We sell pneumatic parts to small machine builders, mostly through our web shop, and they keep asking for a compact pneumatic slide cylinder. Air goes in and a tool plate moves 20 mm out and back (+1/0) without turning, half a degree of twist at most. It's for pushing and placing small parts. I need 241 N of theoretical push at 6 bar, of which customers can use 169 N on a moving load, and at least 150 N of theoretical pull. It carries 0.35 kg with the slide lying level, at up to 500 mm/s. Supply goes up to 10 bar, proof is 15, the air is filtered but not oiled, and the shop floor is -10 to 60 °C. Customers must be able to shorten the stroke at the home end by at least 4 mm with a spanner, and set a 24 V position switch for either end.

It has to drop into existing machines. Four M4 screws go through the body from either broad face: two 47 mm apart, 35 mm behind the front, and two on the centre line at 15 and 55 mm. M5 ports sit on one narrow side at 22 and 62 mm. The tool face is 15 mm ahead of the body when home, with M4 threads 47 mm apart in front and 34 mm apart in both long edges. Keep it within 100 mm long when home, 60 wide and 24 thick, or 35 with the switch (lead aside), and under 350 g.

We plan 20,000 a year at a middle price. Returns are mostly leaks and torn-out switch leads, so the lead should take a 50 N tug, and parcels do get dropped. We have our own turning, milling, grinding and assembly, and local suppliers for castings, extrusions, mouldings, stampings, sintered parts, springs, plating, electronics and catalogue parts.

---

## What the air must push and the ends must stop

- Push: 241 N at 0.6 MPa needs 402 mm² of piston.
- Pull: 150 N needs 250 mm² left beside the rods.
- At 10 bar the push is 402 N.
- Side load: 0.35 kg is 3.5 N, worst at full stroke.
- Blow at each end: the moving parts weigh about 0.12 kg, so ½ × 0.47 kg × (0.5 m/s)² = 59 mJ.

## Two small pistons instead of one large one

| Question | Chosen | Alternative | Why it loses |
|---|---|---|---|
| Piston area | two 16 mm bores, 24 apart | one 22.6 mm bore | leaves 0.7 mm of wall each side in 24 mm, and one round rod can turn |
| Rods | 8 mm | 10 mm | pull falls to 147 N |
| Bore ends | covers behind circlips | screwed end plates | more screws, and the front plate takes room from the stop |
| Return stop | pads inside, screw outside | screw alone | the full 59 mJ lands on a small tip every cycle |
| Switch | slides in a groove | built in at fixed places | cannot follow a shortened stroke |

The 16 mm bores leave 2.6 mm of wall above and below in a body 21.2 mm thick. The thinnest wall with pressure on one side only is 0.8 mm, beside the counterbores on the centre line. Proof pressure gives a hoop stress there of about 1.5 × 8 / 0.8 = 15 MPa.

## Fitting the stroke between fixed ports

Positions run from the body's front face. The front cover ends at 21.2 mm, and 20.8 mm of travel follows. Then come a 2 mm bumper, a 5.7 mm magnet holder and a 12.3 mm piston, which ends at 62 mm. The rear seal's groove ends at 60.7 mm and the port drilling starts at 61 mm, so no piston seal crosses a port in use.

Ahead of the body, the 7 mm gap holds a 3 mm locknut, a 3 mm screw head and 1 mm of plastic tip. The slide rests 0.3 mm off that tip, so a 7.7 mm tool plate completes the 15 mm; one of 8 mm would stand 0.3 mm too far out.

## Keeping the plate straight

Each rod runs in its front cover, over 13.7 mm of anodised bore with 0.035 mm of play, and the cover itself has about 0.05 mm in the body. With both rods clamped square to the plate, that play allows ±0.043 mm at 12 mm from the middle, or ±0.2° of twist.

At full stroke the tool face is 35.5 mm ahead of the body. The 3.5 N load, taken at that face, then presses the bearing mouths with 3.5 × 56.4 / 13.7 = 14.4 N, shared by two rods. A nylon ring on each piston keeps metal off the bore.

Flats 6.1 mm across on the rod ends sit in two 6.2 mm slots, one from each end of the plate, so the rods cannot turn while their M4 screws are tightened. Each slot runs over 1 mm past its rod and the screw holes are 4.5 mm, so the plate follows the rods' real spacing.

## Ending the stroke quietly

Coming home, each piston meets a TPU pad 0.4 mm before the plate would meet the stop tip. I estimate 2.7 kN/mm for the pair. That gives 0.35 mm of squeeze at 10 bar and about 470 N on each rear cover, still to be tested. The circlip's groove edge carries this on about (π × 17.4 − 4.4) × 0.4 = 20 mm², allowing for the clip's gap, or 23 MPa.

At rest the slide sits about 0.3 mm off the tip, which leaves 20.5 mm of stroke. Going out, a TPU ring on each rod meets the front cover. I allow 600 N a side for that blow, or 30 MPa on the front circlip's groove edge, also to be tested.

The M5 stop screw is 3 mm above the rods' plane, in the web between the bores. Screwed out 5 mm, it still has 6 mm of thread in the body. It then takes the return alone. An 11 mm land between the plate's two slots lets the whole tip bear, 19.6 mm²; one slot right across would leave only 9.3 mm². The customer must throttle the return to 0.2 m/s in that setting. That falls short of 500 mm/s, so the stop needs a larger, softer tip. Whether one can take 59 mJ within the 7 mm gap, with up to 302 N of air still pulling, has to be worked out and tested; it may cost plate thickness.

## Feeding both bores without leaks

One 2 mm drilling from each port crosses the near bore and the web into the far bore. At 500 mm/s the air in it moves at 402 × 0.5 / 3.14 = 64 m/s.

The cover seats are 17 mm across. The piston seals (16.4 mm over the lips) and front O-rings (16.6 mm) therefore pass the circlip grooves untouched. The rear O-rings do rub past, so the edges that squeeze them on the way in are 30° lead-ins. Seals and bearings are greased at assembly because the air carries no oil.

## Letting the switch see one piston

A ring magnet rides in the bore away from the ports. Its rod is stainless, to leave the field to the switch; the other rod is plain carbon steel. The groove nut and switch screw are non-magnetic too.

I estimate 7 mT at the reed, against a pull-in of 2 to 2.5 mT. The switch sits at 27.4 mm to signal "out" and at 48.2 mm for "home".

The lead is fixed to the body side, so it does not flex with the stroke. A flanged brass sleeve crimped on it bears on the housing from inside.

## Pieces and processes at 20,000 a year

| Piece | Material and process | What that asks of the shape |
|---|---|---|
| Body | 6063-T6, extruded, machined, honed, hard anodised | bores and grooves run the full length |
| Front and back covers | 6061-T6, turned, anodised | round, few chuckings |
| Pistons, magnet holders | 6061-T6, turned | one chucking each |
| Rods | C45 and 304, turned, ground, chromed | plain shaft, riveted end |
| Tool plate | 11SMnPb30 flat bar, 8 mm, milled to 7.7 mm, nickel plated | straight slots, round where the cutter stops |
| Bumpers | TPU, moulded | small undercuts only |
| Wear rings | PA6, moulded | split ring |
| Stop screw, locknut | C10C, cold headed, zinc plated | shallow pocket, equal hexagons |
| Stop tip | acetal, moulded | tapered foot |
| Magnet washer | NBR, die cut | flat ring |
| Switch housing | PBT-GF30, moulded | 0.6° draft, open for potting |
| Switch board | FR4 | notches for the resin |
| Groove nut | stainless, sintered | one section along its length |

Seals, O-rings, circlips, magnet, reed, lamp, cable, crimp sleeve, resin and the plate and switch screws are bought.

## Assembly and service

1. Slide bumper, holder and piston onto each rod, with washer and magnet on the stainless one. Rivet the rod end with sealant, then fit the seals and wear ring.
2. Insert both units from the front, then the front covers and circlips.
3. Fit the back covers with their pads and circlips.
4. Fit the stop, then the plate with the slide home, so that the bores set the rods' spacing.
5. Leak test, then add the potted switch.

The slide ships pushed home, with little rod exposed. Once the plate and the stop are off, covers and seals come out with circlip pliers; a riveted piston and rod are replaced together.

## Check against the brief

| Target | Verdict |
|---|---|
| 20 mm stroke, +1/0 | 20.5 mm by size; front bumper squeeze to be tested |
| 241 N push, 169 N usable | 241 N met; 169 N is 70 %, friction to be tested |
| 150 N pull | met, 181 N |
| 0.35 kg at 500 mm/s | to be tested; only with the stop screw fully in, missed with a shortened stroke |
| 10 bar, proof 15 | 15 MPa of hoop stress at proof, against a yield of at least 170 MPa; leak and proof tests to do |
| Twist under 0.5° | met when new, ±0.2° from play; growth with bearing wear to be tested |
| Stroke shortened by 4 mm | met, 4.7 mm, with the return throttled |
| 24 V switch, either end | to be tested, with the lamp's voltage drop |
| 50 N on the lead | 6.6 MPa under the sleeve's flange; crimp and the switch's grip in its groove to be tested |
| -10 to 60 °C, unoiled air | to be tested |
| Tool face 15 mm ahead when home | met: 7 + 0.3 + 7.7 = 15 mm at rest on the pads |
| Mounting, ports, tool threads | met: body holes 47 mm apart at 35 mm, and at 15 and 55 mm on the centre line; M5 at 22 and 62 mm; M4 47 mm apart in front, 34 mm in both edges; port fittings may reach 4 mm in |
| 100 × 60 × 24 mm, 35 with switch | met: 88 × 54.2 × 21.2, 31.7 with switch |
| Under 350 g | 290 g estimated |
| Dropped parcel | to be tested |
| Middle price | not costed |

Weak spots that stay open until the buyer has agreed to each:

- There is no torque rating, and nothing holds the plate once the air is vented.
- The outer mounting hole beside the side groove has a thin seat, so its M4 screw is limited to 1.5 N m.
- A machine face bolted against one broad side covers that side's switch groove; two grooves remain.
- The lead leaves square to the body and needs room to bend.
- The gap behind the plate can pinch, with up to 302 N at 10 bar, so the host machine must guard it.

The model below still lacks the new stop tip, which holds up its release.

design.py (build123d, millimetres) builds the pieces and their assembly, and ends with product, the parts list, where each made piece names the folder of its shop programs. Its other words: bodies: what moves as one, the first standing still; joins: how the copies of a body hold; joints: a tree, each at 0 in the pose drawn; after: joints that move first; holds_by: the pair that keeps a setting, or hand, or load; flexible: thin and springy; stops: copies that meet at the end of a range; cables: drawn only; order: each copy with the way it comes from, and how far; show: about six seconds of the product at work; stands: false if it is held, hung or bolted down; mounted: what a wall, door or bench holds; set: formed after fitting; comes_out: pulls right out; bends: pressed aside as the other moves; in_place: wound, tied or threaded where it sits; carries: the load of its use; yearly: how many are made in a year; spec: the ratings, loads, sizes and flows of such a product; drives: what moves each axis; tools: tool points with their payload. Part 1 of 2:

FILE: design.py
"""Twin-rod pneumatic slide cylinder, 16 mm bores, 20 mm stroke, with one reed switch.

X runs along the rods from the body's front face, the ports face -Y, the switch hangs under the body.
"""

import math

from build123d import *


# Cylinder
STROKE = 20
STROKE_ALLOWANCE = 0.8  # 0.5 with the slide at rest on its rear bumpers: the middle of the tolerance of +1/0
BORE_D = 16  # honed, then closed 0.025 by hard anodising
BORE_PITCH = 24
ROD_D = 8
WORKING_MPA = 0.6
HIGHEST_MPA = 1.0
PROOF_MPA = 1.5
LOAD_SHARE = 0.7  # of the theoretical force, for a moving load
LEAD_IN = 0.3  # chamfer on hidden bores and spigots

# Body
BODY_L = 53 + STROKE
BODY_W = 54.2
BODY_T = 21.2
BODY_EDGE_R = 0.8
GROOVE_MOUTH = 8  # three switch grooves
GROOVE_W = 10
GROOVE_LIP = 1  # straight lip above the 45 degree flank
GROOVE_DEPTH = 3
GROOVE_R = 0.4
SEAT_D = 17  # counterbore for a cover at each bore end
SEAT_DEPTH = 7.5  # to the cone that leads the seals into the bore and stops the cover
SEAT_LEAD = 1  # opens the mouth to 18.15, for an O-ring of 17.7 at most
SEAL_LEAD_ANGLE = 30  # of every edge that a seal passes on its way in
CLIP_EDGE = 1.5  # DIN 472 groove for a 17 mm bore
CLIP_GROOVE_D = 17.8
CLIP_GROOVE_W = 1.1
PORT_X = (22, BODY_L - 11)
PORT_THREAD = 5  # M5 x 0.8 port for a gasket-sealed push-in fitting
PORT_THREAD_DEPTH = 4.2  # full thread, for a fitting's stud of 4
PORT_DRILL_DEPTH = 6.6
PASSAGE_D = 2  # opens each port's floor to both bores; a finer drill does not reach
MOUNT_HOLE_D = 4.5  # for ISO 4762 M4, tightened to 1.5 N m: 150 MPa on the seat beside the side groove
OUTER_MOUNT_X = 35
OUTER_MOUNT_PITCH = 47
OUTER_CBORE_D = 8  # breaks through the narrow sides as a notch
OUTER_CBORE_DEPTH = 4.5
CENTRE_MOUNT_X = (15, 35 + STROKE)
CENTRE_CBORE_D = 7.5
CENTRE_CBORE_DEPTH = 7.5

# Metric threads: pitch and tap drill
PITCH = {3: 0.5, 4: 0.7, 5: 0.8}
TAP_DRILL = {size: round(size - pitch, 1) for size, pitch in PITCH.items()}
TAP_LEAD = 1.5  # pitches of a form E tap that run on past the full thread of a blind hole
DRILL_POINT = 140

# Tool plate
PLATE_T = 7.7  # the slide rests 0.3 off the stop tip, which brings the tool face to 15
PLATE_W = 53
PLATE_H = 20
PLATE_GAP = 7
PLATE_CORNER = 0.25
SLOT_W = 6.2
SLOT_DEPTH = 1
SLOT_LAND = 11  # left between the two slots, for the stop tip
PLATE_THREAD = 4  # tooling holes on three faces
FACE_HOLE_PITCH = 47
EDGE_HOLE_PITCH = 34
EDGE_THREAD_DEPTH = 5
EDGE_DRILL_DEPTH = 7.2
PLATE_CBORE_D = 7.5  # for ISO 4762 M4
PLATE_CBORE_DEPTH = 4.5
PLATE_SCREW_L = 10  # tightened to 1.5 N m, with thread locker
CAP_HEAD_D, CAP_HEAD_H, CAP_KEY, CAP_KEY_DEPTH = 7, 4, 3, 2.2  # ISO 4762 M4

# Piston rod
ROD_FIT = 0.08  # leaves 0.035 of running play after chrome and anodising
ROD_TIP_CHAMFER = 0.5
ROD_FLATS = 6.1
ROD_FLAT_L = 3
ROD_THREAD = 4
ROD_THREAD_DEPTH = 8.5
ROD_DRILL_DEPTH = 11.5
SPIGOT_D = 6
SPIGOT_FIT = 0.02  # closed by riveting, with anaerobic sealant
SPIGOT_ROOT_R = 0.5
RIVET_L = 1  # spigot's end, spread into the piston's countersink
RIVET_D = 7.2

# Piston unit
FRONT_BUMPER_D = 13
FRONT_BUMPER_T = 2
FRONT_BUMPER_HOLE = 7.7  # grips the rod
BUMPER_EDGE_R = 0.4
HOLDER_D = 15.4
HOLDER_FLANGE = 1.5
HOLDER_L = 5.7
HOLDER_LEAD_IN = SPIGOT_ROOT_R  # clears the spigot's root, so that the holder seats flat on the rod's shoulder
MAGNET_D, MAGNET_HOLE, MAGNET_T = 15, 8, 3
MAGNET_FIT = 0.2
WASHER_D, WASHER_T = 12.5, 1.5  # squeezed to 1.2 by the magnet, it spreads to 14.3 at most
PISTON_D = 15.6
PISTON_L = 12.3
CUP_ROOT_D = 12  # grooves for two 12 x 16 U-cups
CUP_GROOVE_W = 2.8
CUP_GROOVE_Z = (1.2, 8.2)
CUP_H = 2.4
LIP_PRESS = 0.2  # each seal lip stands so far into the face that it seals
WEAR_ROOT_D = 14
WEAR_GROOVE_W = 2.2
WEAR_GROOVE_Z = 5
WEAR_RING_W = 2
WEAR_RING_FIT = 0.2
WEAR_RING_SPLIT = 1.2

# Covers
COVER_FIT = 0.1  # on the diameter, before anodising
COVER_END_PLAY = 0.2  # lets the circlip seat; the air holds each cover against it
CORD = 1.5  # O-rings
CORD_GROOVE_W = 2
CORD_GROOVE_DEPTH = 1.2  # from the bore's wall: 20 % squeeze
FRONT_CORD_Z = (9, 15)
FRONT_NOSE_D = 14  # leaves a ring of air under the port
FRONT_NOSE_L = 1.3
WIPER_MOUTH_D = 10.5
WIPER_MOUTH_L = 1.3
WIPER_GROOVE_D = 13
WIPER_GROOVE_W = 3.4
WIPER_H = 3
BACK_COVER_L = 7.3
BACK_NOSE_D = 15.4
BACK_CORD_Z = 2.7
PAD_D = 12  # rear bumper, TPU of 95 Shore A
PAD_HOLE = 5
PAD_PRESS = 0.4  # each piston meets its bumper so far before the plate meets the stop tip
PAD_VENT_W, PAD_VENT_DEPTH = 1.2, 1  # two crossed slots let the air in behind a piston that rests on it
PAD_RIM_D = 13  # snaps under the back cover's lip
PAD_RIM_T = 1
PAD_POCKET_DEPTH = 2
PAD_FIT = 0.2
DIMPLE_D, DIMPLE_ANGLE = 4, 120  # drill point in the pocket's floor
CLIP_T, CLIP_LUG, CLIP_BACK, CLIP_HOLE, CLIP_GAP = 1, 3.9, 2.1, 1.7, 4.4  # DIN 472 17 x 1

# Stroke stop
STOP_RISE = 3  # above the plane of the rods
STOP_THREAD = 5
STOP_AF = 8
STOP_HEAD_H = 3
STOP_NUT_H = 3  # a jam nut as thick as the head, which ISO 4035 is not; tightened to 1.5 N m
STOP_SHANK_L = 14  # keeps 6 of thread in the body with the stroke shortened by 5
STOP_RELIEF_D, STOP_RELIEF_W = 4, 0.8  # lets the nut run up to the head
STOP_THREAD_DEPTH = 13.2  # runs out into the front mounting hole
STOP_DRILL_DEPTH = 15.7
HEX_CHAMFER_ANGLE = 30
TIP_D = 5
TIP_POCKET = 1.8
TIP_FOOT_D, TIP_FOOT_L = 5.4, 0.6  # the pocket's wall is staked in over this foot
TIP_FIT = 0.2  # in the pocket as headed
STAKE_LIP_D = 7.2  # lip on the head that the staking presses flat
TIP_L = TIP_POCKET + PLATE_GAP - STOP_NUT_H - STOP_HEAD_H

# Switch: its z points away from the body, its origin is under the screw
SWITCH_SETBACK = 1
SWITCH_L = 22
SWITCH_W = 14
SWITCH_H = 8
SWITCH_EDGE = 0.25
SWITCH_WALL = 1.2
DRAFT = 0.6  # the housing's walls lean
BOSS_D, BOSS_H, BOSS_EDGE_R = 5, 2, 0.5  # cable collar and lamp boss
CABLE_X, LAMP_X = -6.5, 6.3
SLEEVE_D, SLEEVE_HOLE = 5, 3.2  # round the screw
FIN_L, FIN_T, FIN_Z = 7.6, 1, 0.2  # a fin through the sleeve keys the groove nut
SPOT_D, SPOT_DEPTH = 5.8, 0.3
KEY_W, KEY_H = 7.7, 0.9  # two tabs in the groove's mouth
RIB_T, RIB_H, RIB_PITCH = 0.8, 0.8, 16.8  # four ribs that the board rests on
ROOM_R = 0.4
SWITCH_THREAD = 3
SWITCH_SCREW_L = 10  # runs freely; 0.15 N m clamps with 250 N
PAN_D, PAN_H, PAN_R = 5.5, 1.8, 1
PAN_SLOT_W, PAN_SLOT_DEPTH = 0.5, 0.5  # for a 0.4 blade; finer than the slot of ISO 1580
NUT_L = 8  # groove nut of 316L; it and its brass screw are non-magnetic, to leave the field to the reed
NUT_SIDE_PLAY = 0.15
NUT_EDGE_R = 0.3
NUT_LEAD = 0.5  # chamfer that leads either end into the groove
NUT_RISE = 0.8  # its neck stands so far up into the housing's skirt
NUT_GAP = 0.3  # under the screw's sleeve and over the groove's floor
BOARD_L, BOARD_W, BOARD_T, BOARD_R = 19.2, 11.3, 0.8, 0.6
BOARD_HOLE = 5.3
BOARD_SLOT_L, BOARD_SLOT_W = 8, 1.4  # round the fin
POUR_R = 1.2  # a notch in each end of the board lets resin in and air out
REED_D, REED_L, REED_WIRE, REED_PITCH = 2, 10, 0.4, 14
REED_Y = -3.8  # beside the sleeve
REED_RISE = 1.1
LEAD_TAIL = 0.5  # clipped leads under the board
LAMP_D, LAMP_DOME = 3, 0.5
LAMP_FLANGE_D, LAMP_FLANGE_T = 3.8, 1
LAMP_LEAD, LAMP_PITCH = 0.5, 2.54
BOSS_FIT = 0.1  # play round lamp and cable, which the resin seals
REED_HOLE, LAMP_HOLE, CORE_HOLE = 0.7, 0.9, 0.8
ZENER_AT, ZENER_ROOM = (4.9, 3.8), (5.6, 3, 2.4)  # SMA
RESISTOR_AT, RESISTOR_ROOM = (-5.2, 3.6), (2.6, 1.3, 0.8)  # 0603
CABLE_D = 3
CABLE_STUB = 17
CRIMP_D, CRIMP_HOLE, CRIMP_L = 3.2, 2.6, 2.4  # brass sleeve as crimped into the sheath, inside the collar
CRIMP_FLANGE_D, CRIMP_FLANGE_T = 4.6, 0.3  # takes a pull on the lead to the housing's ceiling, 8 MPa at 60 N
CRIMP_FIT = 0.2
SHEATH_POTTED = 0.4  # the sheath's full end, behind the crimp
CORE_D, CORE_PLAY = 1, 0.3
CORE_Y, CORE_PAD_Y = 0.6, 1.3  # in the sheath and at the board
RESIN_Z = 1.2  # potting stays under the end of the screw's sleeve
RESIN_COVER = 1.5  # over the clipped leads

# Places that follow from the sizes
TRAVEL = STROKE + STROKE_ALLOWANCE
AXIS_Z = CABLE_STUB + SWITCH_H + BODY_T / 2
BORE_Y = (-BORE_PITCH / 2, BORE_PITCH / 2)  # rod A at the ports, rod B with the magnet
LEAD_TAPER = 2 * math.tan(math.radians(SEAL_LEAD_ANGLE))  # on the diameter, for each mm of a lead-in
SEAT_MOUTH_D = SEAT_D + SEAT_LEAD * LEAD_TAPER
SEAT_CONE_L = (SEAT_D - BORE_D) / LEAD_TAPER
CLIP_RAMP_L = (CLIP_GROOVE_D - SEAT_D) / LEAD_TAPER
COVER_X = CLIP_EDGE + CLIP_T
COVER_FLANGE_L = SEAT_DEPTH + COVER_FIT / LEAD_TAPER - COVER_X - COVER_END_PLAY
FRONT_COVER_L = PORT_X[0] - COVER_X - STROKE_ALLOWANCE
BACK_CONE_L = (SEAT_D - COVER_FIT - BACK_NOSE_D) / LEAD_TAPER
PLATE_X = -PLATE_GAP - PLATE_T
ROD_X = -PLATE_GAP - SLOT_DEPTH
BUMPER_X = COVER_X + FRONT_COVER_L + TRAVEL
HOLDER_X = BUMPER_X + FRONT_BUMPER_T
PISTON_X = HOLDER_X + HOLDER_L
PAD_X = BODY_L - COVER_X - BACK_COVER_L + PAD_POCKET_DEPTH
PAD_T = PAD_X - PISTON_X - PISTON_L + PAD_PRESS
ROD_SHOULDER = HOLDER_X - ROD_X
ROD_L = ROD_SHOULDER + HOLDER_L + PISTON_L
SWITCH_X = SWITCH_SETBACK + SWITCH_L / 2
CEILING_Z = SWITCH_H - SWITCH_WALL
SLEEVE_Z = NUT_RISE + NUT_GAP
BOARD_Z = RESIN_Z + RESIN_COVER + LEAD_TAIL
BOARD_TOP = BOARD_Z + BOARD_T
SHEATH_Z = CEILING_Z - CRIMP_FLANGE_T - SHEATH_POTTED
SENSE_SHIFT = PISTON_X - MAGNET_T / 2 - TRAVEL - SWITCH_X  # brings the reed under the magnet at full stroke
PUSH_AREA = 2 * math.pi / 4 * BORE_D**2

FOOT = (Align.CENTER, Align.CENTER, Align.MIN)
HEAD = (Align.CENTER, Align.CENTER, Align.MAX)


def turned(*points):
    """Half section of a round piece through (diameter, z) points, to revolve about Z."""
    with BuildSketch(Plane.XZ) as half:
        with BuildLine():
            Polyline(*[(d / 2, z) for d, z in points], close=True)
        make_face()
    return half.sketch


def band(inner_d, outer_d, z, width):
    """Half section of a plain ring or groove that starts at z."""
    return turned((inner_d, z), (outer_d, z), (outer_d, z + width), (inner_d, z + width))


def tap_depth(size, thread_depth):
    """How deep the tap's tip goes to leave so much full thread."""
    return thread_depth + TAP_LEAD * PITCH[size]


def tapped(size, thread_depth, drill_depth, point=DRILL_POINT):
    """Half section of a blind tapped hole that goes from z = 0 toward +Z."""
    drill, end = TAP_DRILL[size], tap_depth(size, thread_depth)
    tip = drill_depth + drill / 2 * math.tan(math.radians(90 - point / 2))
    return turned((0, 0), (size, 0), (size, end), (drill, end), (drill, drill_depth), (0, tip))


def rims(part, *circles):
    """The part's circular edges about Z at the given (diameter, z)."""
    return [e for e in part.edges().filter_by(GeomType.CIRCLE)
            if any(abs(2 * e.radius - d) < 1e-4 and abs(e.arc_center.Z - z) < 1e-4 for d, z in circles)]


def hexagon_envelope(height):
    """(diameter, z) points that chamfer the corners of the stop's hexagons on both faces."""
    corners = STOP_AF / math.cos(math.radians(30))
    drop = (corners - STOP_AF) / 2 * math.tan(math.radians(HEX_CHAMFER_ANGLE))
    return [(STOP_AF, 0), (corners, drop), (corners, height - drop), (STOP_AF, height)]


def groove_outline():
    """Corners of a switch groove as (across, depth), from one lip round to the other."""
    flank = GROOVE_LIP + (GROOVE_W - GROOVE_MOUTH) / 2
    half = [(GROOVE_MOUTH / 2, 0), (GROOVE_MOUTH / 2, GROOVE_LIP), (GROOVE_W / 2, flank), (GROOVE_W / 2, GROOVE_DEPTH)]
    return half + [(-across, depth) for across, depth in reversed(half)]


def body_profile():
    """The extruded outline, with a switch groove in three of its sides."""
    y, z, groove = BODY_W / 2, BODY_T / 2, groove_outline()
    with BuildSketch() as profile:
        RectangleRounded(BODY_W, BODY_T, BODY_EDGE_R)
        with Locations(Location((0, -z), 0), Location((y, 0), 90), Location((0, z), 180)):
            Polygon(*groove, align=None, mode=Mode.SUBTRACT)
        fillet(profile.vertices(Select.LAST), GROOVE_R)
    return Plane.YZ * profile.sketch


def make_body():
    """X from the front face, Y and Z from the middle."""
    with BuildPart() as body:
        extrude(body_profile(), BODY_L, dir=(1, 0, 0))
        with Locations(Plane.YZ), GridLocations(BORE_PITCH, 0, 2, 1):
            Hole(BORE_D / 2)

        # Cover seats; the mouth, the circlip groove's unloaded wall and the shoulder are lead-ins
        seat = turned((0, 0), (SEAT_MOUTH_D, 0), (SEAT_D, SEAT_LEAD), (SEAT_D, CLIP_EDGE), (CLIP_GROOVE_D, CLIP_EDGE),
                      (CLIP_GROOVE_D, CLIP_EDGE + CLIP_GROOVE_W), (SEAT_D, CLIP_EDGE + CLIP_GROOVE_W + CLIP_RAMP_L), (SEAT_D, SEAT_DEPTH),
                      (BORE_D, SEAT_DEPTH + SEAT_CONE_L), (0, SEAT_DEPTH + SEAT_CONE_L))
        for x, inward in ((0, 1), (BODY_L, -1)):
            for y in BORE_Y:
                mouth = Plane((x, y, 0), x_dir=(0, 0, 1), z_dir=(inward, 0, 0))
                revolve(mouth * seat, Axis(mouth.origin, mouth.z_dir), mode=Mode.SUBTRACT)

        # Ports, each drilled on into the far bore
        for x in PORT_X:
            port = Plane((x, -BODY_W / 2, 0), x_dir=(1, 0, 0), z_dir=(0, 1, 0))
            revolve(port * tapped(PORT_THREAD, PORT_THREAD_DEPTH, PORT_DRILL_DEPTH, 180), Axis(port.origin, port.z_dir), mode=Mode.SUBTRACT)
            with Locations(port):
                Cylinder(PASSAGE_D / 2, BODY_W / 2 + BORE_Y[1], align=FOOT, mode=Mode.SUBTRACT)

        # Mounting holes, counterbored from both broad faces
        for face in (Plane.XY.offset(BODY_T / 2), Plane((0, 0, -BODY_T / 2), x_dir=(1, 0, 0), z_dir=(0, 0, -1))):
            with Locations(face):
                with Locations(*[(OUTER_MOUNT_X, side * OUTER_MOUNT_PITCH / 2) for side in (-1, 1)]):
                    CounterBoreHole(MOUNT_HOLE_D / 2, OUTER_CBORE_D / 2, OUTER_CBORE_DEPTH, BODY_T / 2)
                with Locations(*[(x, 0) for x in CENTRE_MOUNT_X]):
                    CounterBoreHole(MOUNT_HOLE_D / 2, CENTRE_CBORE_D / 2, CENTRE_CBORE_DEPTH, BODY_T / 2)

        # Thread for the stop screw
        stop = Plane((0, 0, STOP_RISE), x_dir=(0, 1, 0), z_dir=(1, 0, 0))
        revolve(stop * tapped(STOP_THREAD, STOP_THREAD_DEPTH, STOP_DRILL_DEPTH), Axis(stop.origin, stop.z_dir), mode=Mode.SUBTRACT)
    return body.part


def make_tool_plate():
    """X from the tool face, Y and Z from the middle."""
    with BuildPart() as plate:
        Box(PLATE_T, PLATE_W, PLATE_H, align=(Align.MIN, Align.CENTER, Align.CENTER))
        chamfer(plate.edges().filter_by(Axis.X), PLATE_CORNER)

        # A slot from each end keys the flats of one rod
        with BuildSketch(Plane.YZ.offset(PLATE_T)):
            with Locations(*[(side * (SLOT_LAND + PLATE_W) / 2, 0) for side in (-1, 1)]):
                SlotOverall(PLATE_W, SLOT_W)
        extrude(amount=-SLOT_DEPTH, mode=Mode.SUBTRACT)

        # Rod screws and tooling threads in the front
        with Locations(Plane((0, 0, 0), x_dir=(0, 1, 0), z_dir=(-1, 0, 0))):
            with GridLocations(BORE_PITCH, 0, 2, 1):
                CounterBoreHole(MOUNT_HOLE_D / 2, PLATE_CBORE_D / 2, PLATE_CBORE_DEPTH)
            with GridLocations(FACE_HOLE_PITCH, 0, 2, 1):
                Hole(PLATE_THREAD / 2)

        # Tooling threads in both long edges
        for up in (-1, 1):
            for side in (-1, 1):
                hole = Plane((PLATE_T / 2, side * EDGE_HOLE_PITCH / 2, up * PLATE_H / 2), x_dir=(1, 0, 0), z_dir=(0, 0, -up))
                revolve(hole * tapped(PLATE_THREAD, EDGE_THREAD_DEPTH, EDGE_DRILL_DEPTH), Axis(hole.origin, hole.z_dir), mode=Mode.SUBTRACT)
    return plate.part


def make_rod(riveted=True):
    """Z from the tip. Before riveting, the spigot is plain and longer by the head's volume."""
    shaft, spigot = ROD_D - ROD_FIT, SPIGOT_D - SPIGOT_FIT
    with BuildPart() as rod:
        Cylinder(shaft / 2, ROD_SHOULDER, align=FOOT)
        Cylinder(spigot / 2, ROD_L if riveted else rod_blank_length(), align=FOOT)
        chamfer(rims(rod, (shaft, 0)), ROD_TIP_CHAMFER)
        fillet(rims(rod, (spigot, ROD_SHOULDER)), SPIGOT_ROOT_R)
        if riveted:
            revolve(turned((0, ROD_L - RIVET_L), (spigot, ROD_L - RIVET_L), (RIVET_D, ROD_L), (0, ROD_L)), Axis.Z)
        else:
            chamfer(rims(rod, (spigot, rod_blank_length())), LEAD_IN)

        # Two flats that run out at 45 degrees
        with BuildSketch(Plane.XZ):
            Polygon((ROD_FLATS / 2, 0), (ROD_D, 0), (ROD_D, ROD_FLAT_L + ROD_D - ROD_FLATS / 2), (ROD_FLATS / 2, ROD_FLAT_L), align=None)
            mirror(about=Plane.YZ)
        extrude(amount=ROD_D, both=True, mode=Mode.SUBTRACT)

        revolve(tapped(ROD_THREAD, ROD_THREAD_DEPTH, ROD_DRILL_DEPTH), Axis.Z, mode=Mode.SUBTRACT)
    return rod.part


def rod_blank_length():
    """Length of a rod before its end is riveted."""
    spigot = SPIGOT_D - SPIGOT_FIT
    head = RIVET_L * (spigot**2 + spigot * RIVET_D + RIVET_D**2) / (3 * spigot**2)
    return round(ROD_L - RIVET_L + head + 2 * LEAD_IN**2 / spigot, 2)


def make_piston():
    """Z from the face toward the holder."""
    with BuildPart() as piston:
        revolve(band(SPIGOT_D, PISTON_D, 0, PISTON_L), Axis.Z)
        chamfer(rims(piston, (PISTON_D, 0), (PISTON_D, PISTON_L), (SPIGOT_D, 0)), LEAD_IN)
        for z in CUP_GROOVE_Z:
            revolve(band(CUP_ROOT_D, BORE_D, z, CUP_GROOVE_W), Axis.Z, mode=Mode.SUBTRACT)
        revolve(band(WEAR_ROOT_D, BORE_D, WEAR_GROOVE_Z, WEAR_GROOVE_W), Axis.Z, mode=Mode.SUBTRACT)
        revolve(turned((SPIGOT_D, PISTON_L - RIVET_L), (RIVET_D, PISTON_L), (SPIGOT_D, PISTON_L)), Axis.Z, mode=Mode.SUBTRACT)
    return piston.part


def make_magnet_holder():
    """Z from the face on the rod's shoulder."""
    sleeve = MAGNET_HOLE - MAGNET_FIT
    with BuildPart() as holder:
        Cylinder(HOLDER_D / 2, HOLDER_FLANGE, align=FOOT)
        Cylinder(sleeve / 2, HOLDER_L, align=FOOT)
        Hole(SPIGOT_D / 2)
        chamfer(rims(holder, (HOLDER_D, 0), (HOLDER_D, HOLDER_FLANGE)), LEAD_IN)
        chamfer(rims(holder, (SPIGOT_D, 0)), HOLDER_LEAD_IN)
    return holder.part


def make_magnet():
    with BuildPart() as magnet:
        revolve(band(MAGNET_HOLE, MAGNET_D, 0, MAGNET_T), Axis.Z)
        fillet(magnet.edges().filter_by(GeomType.CIRCLE), LEAD_IN)
    return magnet.part


def make_magnet_washer():
    with BuildPart() as washer:
        revolve(band(MAGNET_HOLE, WASHER_D, 0, WASHER_T), Axis.Z)
    return washer.part


def make_front_bumper():
    """Z from the face that meets the cover."""
    with BuildPart() as bumper:
        revolve(band(FRONT_BUMPER_HOLE, FRONT_BUMPER_D, 0, FRONT_BUMPER_T), Axis.Z)
        fillet(rims(bumper, (FRONT_BUMPER_D, 0), (FRONT_BUMPER_HOLE, 0)), BUMPER_EDGE_R)
    return bumper.part


def make_wear_ring():
    with BuildPart() as ring:
        revolve(band(WEAR_ROOT_D, BORE_D - WEAR_RING_FIT, 0, WEAR_RING_W), Axis.Z)
        Box(BORE_D, WEAR_RING_SPLIT, WEAR_RING_W, align=(Align.MIN, Align.CENTER, Align.MIN), mode=Mode.SUBTRACT)
    return ring.part


def u_cup(inner_d, outer_d, z, height):
    """Outline of a U-cup from the outer edge of its heel, over both lips, to the inner edge."""
    span, middle, press = outer_d - inner_d, (inner_d + outer_d) / 2, 2 * LIP_PRESS
    return [(outer_d - 0.05 * span, z), (outer_d - 0.05 * span, z + 0.4 * height), (outer_d + press, z + 0.85 * height),
            (middle + 0.3 * span, z + height), (middle, z + 0.5 * height), (middle - 0.3 * span, z + height),
            (inner_d - press, z + 0.85 * height), (inner_d + 0.05 * span, z + 0.4 * height), (inner_d + 0.05 * span, z)]


def make_piston_seal():
    """Z from the heel; the lips open toward the pressure."""
    with BuildPart() as seal:
        revolve(turned(*u_cup(CUP_ROOT_D, BORE_D, 0, CUP_H)), Axis.Z)
    return seal.part


def make_wiper_seal():
    """Z from the heel; a U-cup toward the pressure and a wiper lip toward the outside."""
    shaft = ROD_D - ROD_FIT
    lip = [(shaft - LIP_PRESS, -0.8 * WIPER_MOUTH_L), ((shaft + WIPER_MOUTH_D) / 2, -0.8 * WIPER_MOUTH_L), (WIPER_MOUTH_D - LIP_PRESS, 0)]
    with BuildPart() as seal:
        revolve(turned(*u_cup(shaft, WIPER_GROOVE_D, 0, WIPER_H), *lip), Axis.Z)
    return seal.part


def make_front_cover():
    """Z from the outer face. The bore is the rod's bearing."""
    flange, barrel, nose_z = SEAT_D - COVER_FIT, BORE_D - COVER_FIT, FRONT_COVER_L - FRONT_NOSE_L
    with BuildPart() as cover:
        revolve(turned((0, 0), (flange, 0), (flange, COVER_FLANGE_L), (barrel, COVER_FLANGE_L + SEAT_CONE_L), (barrel, nose_z), (0, nose_z)), Axis.Z)
        Cylinder(FRONT_NOSE_D / 2, FRONT_COVER_L, align=FOOT)
        Hole(ROD_D / 2)
        chamfer(rims(cover, (barrel, nose_z), (FRONT_NOSE_D, FRONT_COVER_L), (ROD_D, FRONT_COVER_L)), LEAD_IN)
        for z in FRONT_CORD_Z:
            revolve(band(BORE_D - 2 * CORD_GROOVE_DEPTH, BORE_D, z - CORD_GROOVE_W / 2, CORD_GROOVE_W), Axis.Z, mode=Mode.SUBTRACT)

        # Recess for the wiper seal
        Cylinder(WIPER_MOUTH_D / 2, WIPER_MOUTH_L, align=FOOT, mode=Mode.SUBTRACT)
        revolve(band(0, WIPER_GROOVE_D, WIPER_MOUTH_L, WIPER_GROOVE_W), Axis.Z, mode=Mode.SUBTRACT)
        chamfer(rims(cover, (WIPER_MOUTH_D, 0)), LEAD_IN)
    return cover.part


def make_back_cover():
    """Z from the outer face."""
    flange, floor = SEAT_D - COVER_FIT, BACK_COVER_L - PAD_POCKET_DEPTH
    with BuildPart() as cover:
        revolve(turned((0, 0), (flange, 0), (flange, COVER_FLANGE_L), (BACK_NOSE_D, COVER_FLANGE_L + BACK_CONE_L),
                       (BACK_NOSE_D, BACK_COVER_L), (0, BACK_COVER_L)), Axis.Z)
        revolve(band(SEAT_D - 2 * CORD_GROOVE_DEPTH, SEAT_D, BACK_CORD_Z - CORD_GROOVE_W / 2, CORD_GROOVE_W), Axis.Z, mode=Mode.SUBTRACT)

        # Undercut pocket for the rear bumper
        revolve(band(0, PAD_D + PAD_FIT, floor, PAD_POCKET_DEPTH), Axis.Z, mode=Mode.SUBTRACT)
        revolve(band(0, PAD_RIM_D + PAD_FIT, floor, PAD_RIM_T + PAD_FIT), Axis.Z, mode=Mode.SUBTRACT)
        point = DIMPLE_D / 2 / math.tan(math.radians(DIMPLE_ANGLE / 2))
        revolve(turned((0, floor - point), (DIMPLE_D, floor), (0, floor)), Axis.Z, mode=Mode.SUBTRACT)
        chamfer(rims(cover, (BACK_NOSE_D, BACK_COVER_L), (PAD_D + PAD_FIT, BACK_COVER_L)), LEAD_IN)
    return cover.part


def make_rear_bumper():
    """Z from the face in the cover's pocket."""
    with BuildPart() as bumper:
        Cylinder(PAD_RIM_D / 2, PAD_RIM_T, align=FOOT)
        Cylinder(PAD_D / 2, PAD_T, align=FOOT)
        Hole(PAD_HOLE / 2)
        chamfer(rims(bumper, (PAD_RIM_D, 0)), BUMPER_EDGE_R)
        fillet(rims(bumper, (PAD_D, PAD_T)), BUMPER_EDGE_R)
        with Locations((0, 0, PAD_T)), PolarLocations(0, 2, angular_range=180):
            Box(PAD_RIM_D, PAD_VENT_W, PAD_VENT_DEPTH, align=HEAD, mode=Mode.SUBTRACT)
    return bumper.part


def make_o_ring(bore):
    with BuildPart() as ring:
        Torus((bore + CORD) / 2, CORD / 2)
    return ring.part


def make_circlip():
    """DIN 472, as it sits in its groove; the gap is at -Y."""
    outer = CLIP_GROOVE_D / 2
    reach, across = outer - CLIP_LUG + CLIP_HOLE, CLIP_GAP / 2 + CLIP_HOLE
    turn = math.asin(across / reach)
    with BuildPart() as clip:
        with BuildSketch() as flat:
            Circle(outer + CLIP_BACK)
            with Locations((0, -0.2 * CLIP_BACK)):
                Circle(outer - 0.8 * CLIP_BACK, mode=Mode.SUBTRACT)
            with Locations(Rot(0, 0, math.degrees(turn))):
                with Locations((-CLIP_GAP / 4, -outer)):
                    Rectangle(2 * CLIP_HOLE + CLIP_GAP / 2, 2 * CLIP_LUG)
            mirror(about=Plane.YZ)
            Circle(outer, mode=Mode.INTERSECT)
            Rectangle(CLIP_GAP, 2 * outer, align=(Align.CENTER, Align.MAX), mode=Mode.SUBTRACT)
            fillet(flat.vertices(), 0.2 * CLIP_BACK)
            with Locations(*[(side * across, -reach * math.cos(turn)) for side in (-1, 1)]):
                Circle(CLIP_HOLE / 2, mode=Mode.SUBTRACT)
        extrude(amount=CLIP_T)
    return clip.part


def make_plate_screw():
    """ISO 4762; Z from under the head."""
    with BuildPart() as screw:
        Cylinder(CAP_HEAD_D / 2, CAP_HEAD_H, align=FOOT)
        Cylinder(ROD_THREAD / 2, PLATE_SCREW_L, align=HEAD)
        chamfer(rims(screw, (CAP_HEAD_D, CAP_HEAD_H), (ROD_THREAD, -PLATE_SCREW_L)), ROD_THREAD / 10)
        with BuildSketch(Plane.XY.offset(CAP_HEAD_H)):
            RegularPolygon(CAP_KEY / 2, 6, major_radius=False)
        extrude(amount=-CAP_KEY_DEPTH, mode=Mode.SUBTRACT)
    return screw.part


def stake_lip_height():
    """Height of the lip whose metal closes the tip's pocket to a cone."""
    pocket = TIP_FOOT_D + TIP_FIT
    moved = TIP_POCKET * (pocket**2 - (pocket**2 + pocket * TIP_D + TIP_D**2) / 3)
    return round(moved / (STAKE_LIP_D**2 - pocket**2), 2)


def make_stop_screw(staked=True):
    """Z from under the head. Before staking, the tip's pocket is straight and has a raised lip."""
    pocket, floor = TIP_FOOT_D + TIP_FIT, STOP_HEAD_H - TIP_POCKET
    with BuildPart() as screw:
        with BuildSketch():
            RegularPolygon(STOP_AF / 2, 6, major_radius=False)
        extrude(amount=STOP_HEAD_H)
        revolve(turned((0, 0), *hexagon_envelope(STOP_HEAD_H), (0, STOP_HEAD_H)), Axis.Z, mode=Mode.INTERSECT)
        Cylinder(STOP_THREAD / 2, STOP_SHANK_L, align=HEAD)
        chamfer(rims(screw, (STOP_THREAD, -STOP_SHANK_L)), STOP_THREAD / 10)
        revolve(band(STOP_RELIEF_D, STOP_AF, -STOP_RELIEF_W, STOP_RELIEF_W), Axis.Z, mode=Mode.SUBTRACT)
        revolve(turned((0, floor), (pocket, floor), (TIP_D if staked else pocket, STOP_HEAD_H), (0, STOP_HEAD_H)), Axis.Z, mode=Mode.SUBTRACT)
        if not staked:
            revolve(band(pocket, STAKE_LIP_D, STOP_HEAD_H, stake_lip_height()), Axis.Z)
    return screw.part


def make_locknut():
    with BuildPart() as nut:
        with BuildSketch():
            RegularPolygon(STOP_AF / 2, 6, major_radius=False)
        extrude(amount=STOP_NUT_H)
        revolve(turned((STOP_THREAD, 0), *hexagon_envelope(STOP_NUT_H), (STOP_THREAD, STOP_NUT_H)), Axis.Z, mode=Mode.INTERSECT)
    return nut.part


def make_stop_tip():
    """Z from the pocket's floor."""
    with BuildPart() as tip:
        revolve(turned((0, 0), (TIP_FOOT_D, 0), (TIP_FOOT_D, TIP_FOOT_L), (TIP_D, TIP_POCKET), (TIP_D, TIP_L), (0, TIP_L)), Axis.Z)
        chamfer(rims(tip, (TIP_FOOT_D, 0)), LEAD_IN)
    return tip.part


def switch_room():
    """The hollow of the switch housing, with the screw's sleeve, its fin and the board's ribs left standing."""
    length, width = SWITCH_L - 2 * SWITCH_WALL, SWITCH_W - 2 * SWITCH_WALL
    flare = 2 * (CEILING_Z - SLEEVE_Z) * math.tan(math.radians(DRAFT))
    with BuildPart() as room:
        with BuildSketch():
            Rectangle(length, width)
        extrude(amount=CEILING_Z, taper=DRAFT)
        fillet(room.edges().filter_by_position(Axis.Z, ROOM_R, CEILING_Z + ROOM_R), ROOM_R)
        revolve(turned((0, SLEEVE_Z), (SLEEVE_D, SLEEVE_Z), (SLEEVE_D + flare, CEILING_Z), (0, CEILING_Z)), Axis.Z, mode=Mode.SUBTRACT)
        fillet(rims(room, (SLEEVE_D + flare, CEILING_Z)), ROOM_R)
        with BuildSketch(Plane.XY.offset(FIN_Z)):
            SlotOverall(FIN_L, FIN_T)
        extrude(amount=CEILING_Z, taper=-DRAFT, mode=Mode.SUBTRACT)
        with BuildSketch(Plane.XY.offset(BOARD_TOP)):
            with GridLocations(RIB_PITCH, width, 2, 2):
                Rectangle(RIB_T, 2 * RIB_H)
        extrude(amount=CEILING_Z, taper=-DRAFT, mode=Mode.SUBTRACT)
    return room.part


def make_switch_housing():
    """Z from the face on the cylinder body; open on that side, for potting."""
    slope = 2 * math.tan(math.radians(DRAFT))
    room = switch_room()
    with BuildPart() as housing:
        with BuildSketch(Plane.XY.offset(SWITCH_EDGE)):
            Rectangle(SWITCH_L, SWITCH_W)
        extrude(amount=SWITCH_H - SWITCH_EDGE, taper=DRAFT)
        fillet(housing.edges().filter_by(Axis.X).group_by(Axis.Z)[-1], SWITCH_EDGE)
        with BuildSketch(Plane.YZ):
            with Locations((0, SWITCH_EDGE)):
                Trapezoid(SWITCH_W, SWITCH_EDGE, 45, rotation=180, align=(Align.CENTER, Align.MIN))
        extrude(amount=SWITCH_L / 2, both=True)

        # Cable collar and lamp boss
        with Locations((CABLE_X, 0, SWITCH_H), (LAMP_X, 0, SWITCH_H)):
            Cylinder(BOSS_D / 2, BOSS_H, align=FOOT)
        fillet(rims(housing, (BOSS_D, SWITCH_H + BOSS_H)), BOSS_EDGE_R)

        add(room, mode=Mode.SUBTRACT)

        # Tabs that key it in the groove
        with GridLocations(SWITCH_L - SWITCH_WALL, 0, 2, 1):
            Box(SWITCH_WALL, KEY_W, KEY_H, align=HEAD)

        # Holes for screw, cable and lamp
        revolve(turned((0, 0), (SLEEVE_HOLE + slope * SWITCH_H, 0), (SLEEVE_HOLE, SWITCH_H), (0, SWITCH_H)), Axis.Z, mode=Mode.SUBTRACT)
        revolve(band(0, SPOT_D, SWITCH_H - SPOT_DEPTH, SPOT_DEPTH), Axis.Z, mode=Mode.SUBTRACT)
        for x, d in ((CABLE_X, CABLE_D), (LAMP_X, LAMP_D)):
            with Locations((x, 0, CEILING_Z)):
                Cylinder((d + BOSS_FIT) / 2, SWITCH_WALL + BOSS_H, align=FOOT, mode=Mode.SUBTRACT)
        with Locations((CABLE_X, 0, CEILING_Z)):
            Cylinder((CRIMP_D + CRIMP_FIT) / 2, CRIMP_L, align=FOOT, mode=Mode.SUBTRACT)
    return housing.part


def board_outline():
    """The board's edge, with the hole for the screw's sleeve and its fin, and the two notches for pouring."""
    with BuildSketch() as outline:
        RectangleRounded(BOARD_L, BOARD_W, BOARD_R)
        Circle(BOARD_HOLE / 2, mode=Mode.SUBTRACT)
        SlotOverall(BOARD_SLOT_L, BOARD_SLOT_W, mode=Mode.SUBTRACT)
        with GridLocations(BOARD_L, 0, 2, 1):
            Circle(POUR_R, mode=Mode.SUBTRACT)
    return outline.sketch


def make_switch_board():
    with BuildPart() as board:
        extrude(board_outline(), BOARD_T)
        with Locations((0, REED_Y)), GridLocations(REED_PITCH, 0, 2, 1):
            Hole(REED_HOLE / 2)
        with Locations((LAMP_X, 0)), GridLocations(0, LAMP_PITCH, 1, 2):
            Hole(LAMP_HOLE / 2)
        with Locations((CABLE_X, 0)), GridLocations(0, 2 * CORE_PAD_Y, 1, 2):
            Hole(CORE_HOLE / 2)
    return board.part


def make_reed_contact():
    """Glass capsule along X, its leads bent down through the board; Z from the board's top."""
    tail = -BOARD_T - LEAD_TAIL
    with BuildPart() as reed:
        with BuildLine(Plane.XZ) as lead:
            FilletPolyline((-REED_PITCH / 2, tail), (-REED_PITCH / 2, REED_RISE), (REED_PITCH / 2, REED_RISE), (REED_PITCH / 2, tail), radius=2 * REED_WIRE)
        with BuildSketch(Plane.XY.offset(tail)):
            with Locations((-REED_PITCH / 2, 0)):
                Circle(REED_WIRE / 2)
        sweep(path=lead.wire())
        with Locations((0, 0, REED_RISE)):
            Cylinder(REED_D / 2, REED_L, rotation=(0, 90, 0))
        fillet([e for e in reed.edges().filter_by(GeomType.CIRCLE) if abs(2 * e.radius - REED_D) < 1e-4], REED_D / 3)
    return reed.part


def make_lamp():
    """Low-dome 3 mm LED; Z from the flange's upper face, which lies on the housing's ceiling."""
    top = SWITCH_WALL + BOSS_H
    with BuildPart() as lamp:
        with BuildSketch(Plane.XZ):
            with BuildLine():
                Polyline((0, top + LAMP_DOME), (0, 0), (LAMP_D / 2, 0), (LAMP_D / 2, top))
                TangentArc((0, top + LAMP_DOME), (LAMP_D / 2, top), tangent=(1, 0))
            make_face()
        revolve(axis=Axis.Z)
        Cylinder(LAMP_FLANGE_D / 2, LAMP_FLANGE_T, align=HEAD)
        with GridLocations(0, LAMP_PITCH, 1, 2):
            Box(LAMP_LEAD, LAMP_LEAD, CEILING_Z - BOARD_Z + LEAD_TAIL, align=HEAD)
    return lamp.part


def make_cable_sheath():
    """The sheathed length of the lead, from its end in the resin outward, with the waist that the crimp presses into it."""
    with BuildPart() as sheath:
        Cylinder(CABLE_D / 2, SWITCH_H + CABLE_STUB - SHEATH_Z, align=FOOT)
        revolve(band(CRIMP_HOLE, CRIMP_D, SHEATH_POTTED, CRIMP_L), Axis.Z, mode=Mode.SUBTRACT)
    return sheath.part


def make_crimp_sleeve():
    """As crimped; Z from the flange's back."""
    with BuildPart() as sleeve:
        Cylinder(CRIMP_FLANGE_D / 2, CRIMP_FLANGE_T, align=FOOT)
        Cylinder(CRIMP_D / 2, CRIMP_L, align=FOOT)
        Hole(CRIMP_HOLE / 2)
    return sleeve.part


def core_way(side):
    """Points of one core, in one bend from its pad up to the sheath."""
    return [(CABLE_X, side * (CORE_Y + (CORE_PAD_Y - CORE_Y) * (1 - t)**2), BOARD_TOP + (SHEATH_Z - BOARD_TOP) * t) for t in (0, 0.25, 0.5, 0.75, 1)]


def make_potting():
    """Resin that fills the housing round the board, its parts and the lead."""
    room, reed, lamp = switch_room(), make_reed_contact(), make_lamp()
    with BuildPart() as resin:
        add(room)
        split(bisect_by=Plane.XY.offset(RESIN_Z))
        extrude(Pos(0, 0, BOARD_Z) * board_outline(), BOARD_T, mode=Mode.SUBTRACT)
        add(Pos(0, REED_Y, BOARD_TOP) * reed, mode=Mode.SUBTRACT)
        add(Pos(LAMP_X, 0, CEILING_Z) * lamp, mode=Mode.SUBTRACT)
        for at, size in ((ZENER_AT, ZENER_ROOM), (RESISTOR_AT, RESISTOR_ROOM)):
            with Locations((*at, BOARD_TOP)):
                Box(*size, align=FOOT, mode=Mode.SUBTRACT)
        with Locations((CABLE_X, 0, SHEATH_Z)):
            Cylinder(CABLE_D / 2, SWITCH_H, align=FOOT, mode=Mode.SUBTRACT)
        with Locations((CABLE_X, 0, CEILING_Z)):
            Cylinder(CRIMP_FLANGE_D / 2, CRIMP_FLANGE_T, align=HEAD, mode=Mode.SUBTRACT)
        for side in (-1, 1):
            with BuildSketch(*[Plane.XY.shift_origin(point[:2]).offset(point[2]) for point in core_way(side)]):
                Circle((CORE_D + CORE_PLAY) / 2)
            loft(mode=Mode.SUBTRACT)
    return resin.part


def make_switch_screw():
    """Slotted pan head; Z from under the head."""
    with BuildPart() as screw:
        Cylinder(PAN_D / 2, PAN_H, align=FOOT)
        Cylinder(SWITCH_THREAD / 2, SWITCH_SCREW_L, align=HEAD)
        fillet(rims(screw, (PAN_D, PAN_H)), PAN_R)
        chamfer(rims(screw, (SWITCH_THREAD, -SWITCH_SCREW_L)), SWITCH_THREAD / 10)
        with Locations((0, 0, PAN_H)):
            Box(PAN_SLOT_W, PAN_D, PAN_SLOT_DEPTH, align=HEAD, mode=Mode.SUBTRACT)
    return screw.part


def nut_corners():
    """Corners of the groove nut's section; its flanks bear on the groove's."""
    neck, wing = GROOVE_MOUTH / 2 - NUT_SIDE_PLAY, GROOVE_W / 2 - NUT_SIDE_PLAY
    flank = lambda y: -(GROOVE_LIP + y - GROOVE_MOUTH / 2)
    half = [(wing, NUT_GAP - GROOVE_DEPTH), (wing, flank(wing)), (neck, flank(neck)), (neck, NUT_RISE)]
    return half + [(-y, z) for y, z in reversed(half)]


def nut_profile():
    """The section as pressed, with round corners and the slot for the housing's fin."""
    with BuildSketch(Plane.YZ) as profile:
        Polygon(*nut_corners(), align=None)
        fillet(profile.vertices().filter_by(lambda v: abs(v.X) > GROOVE_MOUTH / 2 or v.Y > 0), NUT_EDGE_R)
        with Locations((0, FIN_Z - NUT_GAP)):
            Rectangle(FIN_T + 2 * NUT_SIDE_PLAY, NUT_RISE + NUT_GAP, align=(Align.CENTER, Align.MIN), mode=Mode.SUBTRACT)
    return profile.sketch


def make_groove_nut(drilled=True):
    """In the switch's frame: it lies along X, its wings below z = 0."""
    with BuildPart() as nut:
        with BuildSketch(Plane.YZ):
            Polygon(*nut_corners(), align=None)
        extrude(amount=NUT_L / 2, both=True)
        chamfer(nut.edges().filter_by(Plane.YZ).filter_by_position(Axis.Z, -GROOVE_DEPTH, NUT_RISE / 2), NUT_LEAD)
        extrude(nut_profile(), NUT_L, both=True, mode=Mode.INTERSECT)
        if drilled:
            Hole(SWITCH_THREAD / 2)
    return nut.part


def rearward(x, y, rise=0):
    """Place on an axis along the rods, with the piece's Z toward the rear."""
    return Location((x, y, AXIS_Z + rise), (0, 90, 0))


def forward(x, y, rise=0):
    """Place on an axis along the rods, with the piece's Z toward the tool plate."""
    return Location((x, y, AXIS_Z + rise), (0, -90, 0))


SWITCH = Location((SWITCH_X, 0, AXIS_Z - BODY_T / 2), (180, 0, 0))


def in_switch(x, y, z):
    """A point of the switch in the product's frame."""
    return list((SWITCH * Pos(x, y, z)).position)

if __name__ == "__main__":
    rod, piston, holder, cup, wear_ring = make_rod(), make_piston(), make_magnet_holder(), make_piston_seal(), make_wear_ring()
    front_cover, wiper, front_bumper = make_front_cover(), make_wiper_seal(), make_front_bumper()
    back_cover, rear_bumper, circlip, plate_screw = make_back_cover(), make_rear_bumper(), make_circlip(), make_plate_screw()
    front_o_ring, back_o_ring = make_o_ring(BORE_D - 2 * CORD), make_o_ring(SEAT_D - 2 * CORD)
    assembly = Compound(children=[
        Location((0, 0, AXIS_Z)) * make_body(),  # Body-1
        *[rearward(COVER_X, y) * front_cover for y in BORE_Y],  # Front cover
        *[rearward(COVER_X + WIPER_MOUTH_L, y) * wiper for y in BORE_Y],  # Wiper seal
        *[rearward(COVER_X + z, y) * front_o_ring for y in BORE_Y for z in FRONT_CORD_Z],  # Front O-ring
        *[forward(BODY_L - COVER_X, y) * back_cover for y in BORE_Y],  # Back cover
        *[forward(BODY_L - COVER_X - BACK_CORD_Z, y) * back_o_ring for y in BORE_Y],  # Back O-ring
        *[forward(PAD_X, y) * rear_bumper for y in BORE_Y],  # Rear bumper
        *[rearward(x, y) * Rot(0, 0, 180 * (y > 0)) * circlip for x in (CLIP_EDGE, BODY_L - COVER_X) for y in BORE_Y],  # Circlip
        Location((PLATE_X, 0, AXIS_Z)) * make_tool_plate(),  # Tool plate-1
        *[forward(PLATE_X + PLATE_CBORE_DEPTH, y) * plate_screw for y in BORE_Y],  # Plate screw
        rearward(ROD_X, BORE_Y[0]) * rod,  # Rod A-1
        rearward(ROD_X, BORE_Y[1]) * rod,  # Rod B-1
        *[rearward(BUMPER_X, y) * front_bumper for y in BORE_Y],  # Front bumper
        *[rearward(HOLDER_X, y) * holder for y in BORE_Y],  # Magnet holder
        rearward(HOLDER_X + HOLDER_FLANGE, BORE_Y[1]) * make_magnet_washer(),  # Magnet washer-1
        rearward(PISTON_X - MAGNET_T, BORE_Y[1]) * make_magnet(),  # Magnet-1
        *[rearward(PISTON_X, y) * piston for y in BORE_Y],  # Piston
        *[forward(PISTON_X + CUP_GROOVE_Z[0] + CUP_GROOVE_W, y) * cup for y in BORE_Y],  # Piston seal
        *[rearward(PISTON_X + CUP_GROOVE_Z[1], y) * cup for y in BORE_Y],  # Piston seal
        *[rearward(PISTON_X + WEAR_GROOVE_Z + (WEAR_GROOVE_W - WEAR_RING_W) / 2, y) * Rot(0, 0, 180) * wear_ring for y in BORE_Y],  # Wear ring
        forward(0, 0, STOP_RISE) * make_locknut(),  # Locknut-1
        forward(-STOP_NUT_H, 0, STOP_RISE) * make_stop_screw(),  # Stop screw-1
        forward(TIP_L - PLATE_GAP, 0, STOP_RISE) * make_stop_tip(),  # Stop tip-1
        SWITCH * make_switch_housing(),  # Switch housing-1
        SWITCH * Pos(0, 0, BOARD_Z) * make_switch_board(),  # Switch board-1
        SWITCH * Pos(0, REED_Y, BOARD_TOP) * make_reed_contact(),  # Reed contact-1
        SWITCH * Pos(LAMP_X, 0, CEILING_Z) * make_lamp(),  # Lamp-1
        SWITCH * Pos(CABLE_X, 0, SHEATH_Z) * make_cable_sheath(),  # Cable sheath-1
        SWITCH * Pos(CABLE_X, 0, CEILING_Z - CRIMP_FLANGE_T) * make_crimp_sleeve(),  # Crimp sleeve-1
        SWITCH * make_potting(),  # Potting-1
        SWITCH * Pos(0, 0, SWITCH_H - SPOT_DEPTH) * make_switch_screw(),  # Switch screw-1
        SWITCH * make_groove_nut(),  # Groove nut-1
    ])


def thread(male, size, start, end):
    return {"male": male, "d": size, "pitch": PITCH[size], "from": start, "to": end}


def rod_unit(n, rod, magnet=()):
    """Steps that build piston unit n on its rod."""
    behind = {"from": [1, 0, 0], "travel": 25}
    return {"group": f"rod unit {n}", "steps": [
        {"put": [rod]},
        *[{"put": [copy], **behind} for copy in (f"Front bumper-{n}", f"Magnet holder-{n}", *magnet, f"Piston-{n}")],
        *[{"put": [copy], **behind} for copy in (f"Piston seal-{n}", f"Wear ring-{n}", f"Piston seal-{n + 2}")]]}


def front_unit(n):
    return {"group": f"front cover {n}", "steps": [
        {"put": [f"Front cover-{n}"]},
        {"put": [f"Wiper seal-{n}"], "from": [-1, 0, 0], "travel": 10},
        {"put": [f"Front O-ring-{2 * n - 1}"], "from": [1, 0, 0], "travel": 15},
        {"put": [f"Front O-ring-{2 * n}"], "from": [1, 0, 0], "travel": 10}]}


def back_unit(n):
    return {"group": f"back cover {n}", "steps": [
        {"put": [f"Back cover-{n}"]},
        {"put": [f"Back O-ring-{n}"], "from": [-1, 0, 0], "travel": 10},
        {"put": [f"Rear bumper-{n}"], "from": [-1, 0, 0], "travel": 10}]}


def core(side, colour):
    """One core of the switch lead, from its pad on the board to the sheath."""
    lean = 2 * (CORE_PAD_Y - CORE_Y) / (SHEATH_Z - BOARD_TOP)
    return {"d": CORE_D, "finish": f"{colour} plastic", "through": [
        ["switch", in_switch(CABLE_X, side * CORE_PAD_Y, BOARD_TOP), [0, side * lean, -1]],
        ["switch", in_switch(CABLE_X, side * CORE_Y, SHEATH_Z), [0, 0, -1]]]}


PAIR = (1, 2)
RODS = ("Rod A-1", "Rod B-1")
GREY = "#bebeb4 plastic"
AIR = {"of": "air", "bar": 10 * HIGHEST_MPA}
FRONT_PORT, REAR_PORT = ([x, 1 - BODY_W / 2, AXIS_Z] for x in PORT_X)
FRONT_CHAMBER = [PORT_X[0] + TRAVEL / 2, BORE_Y[1] + (BORE_D + ROD_D) / 4, AXIS_Z]  # both in the far bore
REAR_CHAMBER = [PAD_X - PAD_T / 2, BORE_Y[1], AXIS_Z]

product = {
    "name": "Twin-rod pneumatic slide cylinder 16 x 20 with reed switch",
    "yearly": 20000,
    "pieces": {
        "Body": {"folder": "body", "material": "aluminium 6063-T6", "finish": "#bebeb4 anodised aluminium"},
        "Front cover": {"folder": "front_cover", "material": "aluminium 6061-T6", "finish": "anodised aluminium"},
        "Back cover": {"folder": "back_cover", "material": "aluminium 6061-T6", "finish": "anodised aluminium"},
        "Rear bumper": {"folder": "rear_bumper", "material": "TPU", "finish": "#d8b45a plastic"},
        "Tool plate": {"folder": "tool_plate", "material": "free-cutting steel 11SMnPb30", "finish": "nickel"},
        "Rod A": {"folder": "rod_a", "material": "steel C45", "finish": "chrome", "set": True},
        "Rod B": {"folder": "rod_b", "material": "stainless steel 304", "finish": "chrome", "set": True},
        "Front bumper": {"folder": "front_bumper", "material": "TPU", "finish": "#d8b45a plastic"},
        "Magnet holder": {"folder": "magnet_holder", "material": "aluminium 6061-T6", "finish": "aluminium"},
        "Magnet washer": {"folder": "magnet_washer", "material": "rubber NBR", "finish": "black rubber"},
        "Piston": {"folder": "piston", "material": "aluminium 6061-T6", "finish": "aluminium"},
        "Wear ring": {"folder": "wear_ring", "material": "PA6", "finish": "white plastic", "flexible": True},
        "Stop screw": {"folder": "stop_screw", "material": "cold-heading steel C10C", "finish": "zinc steel", "set": True,
                       "threads": [thread(True, STOP_THREAD, [0, 0, -STOP_RELIEF_W], [0, 0, -STOP_SHANK_L])]},
        "Locknut": {"folder": "locknut", "material": "cold-heading steel C10C", "finish": "zinc steel",
                    "threads": [thread(False, STOP_THREAD, [0, 0, 0], [0, 0, STOP_NUT_H])]},
        "Stop tip": {"folder": "stop_tip", "material": "acetal (POM)", "finish": GREY},
        "Switch housing": {"folder": "switch_housing", "material": "PBT-GF30 V0", "finish": GREY},
        "Switch board": {"folder": "switch_board", "material": "FR4", "finish": "green"},
        "Groove nut": {"folder": "groove_nut", "material": "sintered stainless steel", "finish": "stainless steel"},
        "Plate screw": {"bought": f"ISO4762 M{ROD_THREAD}x{PLATE_SCREW_L}"},
        "Front O-ring": {"bought": f"ORING {BORE_D - 2 * CORD:g}x{CORD}", "material": "rubber NBR", "finish": "black rubber"},
        "Back O-ring": {"bought": f"ORING {SEAT_D - 2 * CORD:g}x{CORD}", "material": "rubber NBR", "finish": "black rubber"},
        "Wiper seal": {"bought": "pneumatic rod seal with wiper lip 8 x 13 x 4, NBR 70, 10 bar", "material": "rubber NBR", "finish": "black rubber", "grams": 0.3},
        "Piston seal": {"bought": "pneumatic U-cup piston seal 12 x 16 x 2.4, NBR 70, 10 bar", "material": "rubber NBR", "finish": "black rubber", "grams": 0.2},
        "Circlip": {"bought": "bore circlip DIN 472 17 x 1, groove 17.8 x 1.1", "material": "spring steel", "finish": "blackened spring steel", "grams": 0.65, "flexible": True},
        "Magnet": {"bought": "ring magnet 15 x 8 x 3, magnetised along, neodymium", "material": "neodymium", "finish": "nickel", "grams": 2.8},
        "Switch screw": {"bought": "slotted pan head screw M3 x 10, nickel-plated brass", "material": "brass", "finish": "nickel", "grams": 0.8,
                         "threads": [thread(True, SWITCH_THREAD, [0, 0, 0], [0, 0, -SWITCH_SCREW_L])]},
        # The magnet gives the reed 7 mT, 3 with the switch turned round and 4.5 in the side groove; its side lobes stay under 1.5
        "Reed contact": {"bought": "reed contact 2 x 10, normally open, 240 V 10 W, pulls in at 2 to 2.5 mT, drops out above 1 mT", "material": "glass", "finish": "clear", "grams": 0.1},
        "Lamp": {"bought": "red LED 3 mm, low dome, milky lens, 2 V 20 mA", "material": "epoxy", "finish": "#d0d0c8 plastic", "grams": 0.1},
        "Cable sheath": {"bought": "sheathed PVC cable 2 x 0.14 mm2, 3 across, 300 V", "material": "PVC", "finish": GREY, "grams": 0.25},
        "Crimp sleeve": {"bought": "flanged crimp sleeve for 3 mm cable, brass, flange 4.6", "material": "brass", "finish": "brass", "grams": 0.08, "set": True},
        "Potting": {"bought": "epoxy potting resin, for 130 C", "material": "epoxy resin", "finish": "clear", "grams": 1.2},
    },
    "bodies": {
        "frame": ["Body-1"],
        "slide": ["Tool plate-1", *RODS, "Magnet-1", "Magnet washer-1", *[f"Piston seal-{n}" for n in (1, 2, 3, 4)],
                  *[f"{name}-{n}" for name in ("Plate screw", "Front bumper", "Magnet holder", "Piston", "Wear ring") for n in PAIR]],
        "stop": ["Stop screw-1", "Stop tip-1"],
        "switch": ["Switch housing-1", "Switch board-1", "Reed contact-1", "Lamp-1", "Cable sheath-1", "Crimp sleeve-1", "Potting-1", "Switch screw-1", "Groove nut-1"],
    },
    "joins": [
        *[[rod, f"Piston-{n}", "stake"] for n, rod in zip(PAIR, RODS)],
        *[[rod, f"Piston-{n}", "glue"] for n, rod in zip(PAIR, RODS)],  # anaerobic sealant between the two air chambers
        *[[f"Front bumper-{n}", rod, "press"] for n, rod in zip(PAIR, RODS)],
        *[[f"Rear bumper-{n}", f"Back cover-{n}", "snap"] for n in PAIR],
        *[[f"Circlip-{n}", "Body-1", "snap"] for n in (1, 2, 3, 4)],  # sprung out against the groove's floor
        ["Stop screw-1", "Stop tip-1", "stake"],
        ["Reed contact-1", "Switch board-1", "solder"],
        ["Lamp-1", "Switch board-1", "solder"],
        ["Crimp sleeve-1", "Cable sheath-1", "crimp"],
        *[["Potting-1", copy, "glue"] for copy in ("Switch housing-1", "Switch board-1", "Cable sheath-1")],
    ],
    "joints": [
        {"name": "stroke", "type": "slide", "on": "frame", "moves": "slide", "at": [0, 0, AXIS_Z], "axis": [-1, 0, 0], "range": [0, TRAVEL]},
        {"name": "stop setting", "type": "screw", "on": "frame", "moves": "stop", "at": [0, 0, AXIS_Z + STOP_RISE], "axis": [-1, 0, 0],
         "pitch": PITCH[STOP_THREAD], "range": [0, 360 * STOP_SHANK_L / PITCH[STOP_THREAD]], "after": {"stroke": TRAVEL},
         "holds_by": ["Locknut-1", "Stop screw-1"], "comes_out": True},
        {"name": "switch setting", "type": "slide", "on": "frame", "moves": "switch", "at": in_switch(0, 0, 0), "axis": [1, 0, 0],
         "range": [-SWITCH_SETBACK - PLATE_GAP, BODY_L - SWITCH_SETBACK], "holds_by": ["Groove nut-1", "Body-1"], "comes_out": True},
    ],
    # The rear bumpers take the return: 2.7 kN/mm together, they give 0.29 to the payload at 500 mm/s (59 mJ) and 0.6 MPa, and 0.35 at 1 MPa.
    "bends": [[f"Rear bumper-{n}", f"Piston-{n}"] for n in PAIR],
    "stops": [
        {"joint": "stroke", "at": 0, "between": ["Tool plate-1", "Stop tip-1"]},
        {"joint": "stroke", "at": TRAVEL, "between": ["Front bumper-1", "Front cover-1"]},
        {"joint": "stop setting", "at": 0, "between": ["Stop screw-1", "Locknut-1"]},
        {"joint": "switch setting", "at": -SWITCH_SETBACK - PLATE_GAP, "between": ["Switch housing-1", "Tool plate-1"]},
    ],
    "drives": [{"joint": "stroke", "by": ["Body-1", "Piston-1"], "rated": round(PUSH_AREA * WORKING_MPA), "peak": round(PUSH_AREA * HIGHEST_MPA), "speed": 500, "brake": False}],
    "tools": [{"on": "Tool plate-1", "at": [PLATE_X, 0, AXIS_Z], "payload_kg": 0.35}],
    # Air: 0.15 to 1 MPa from the host's 5/2 valve, 0.1 litre a cycle; the rear port extends, the front port retracts.
    # Where the stop is screwed out, its tip alone ends the return, with its whole 19.6 mm2 on the land between the plate's slots.
    # The host's meter-out throttle then balances the pistons and holds the payload to 0.2 m/s: 10 mJ, 32 MPa.
    # Signal rail: the host's 24 V DC, 100 mA at most, through the switch into a controller input.
    # The switch bears 5 to 240 V and 10 W at most (40 mA at 240 V).
    # It needs no earth: 1.5 of resin, or resin and housing, lie over all live metal, and each switch is tested at 3 kV.
    # Sensor: brown core, reed contact, lamp with its Zener diode, blue core. The lead goes on to the host
    # There is no motor, brake, encoder or fan. The host's stop button dumps the air, and its guard covers the gap behind the plate.
    "cables": [core(-1, "brown"), core(1, "blue")],
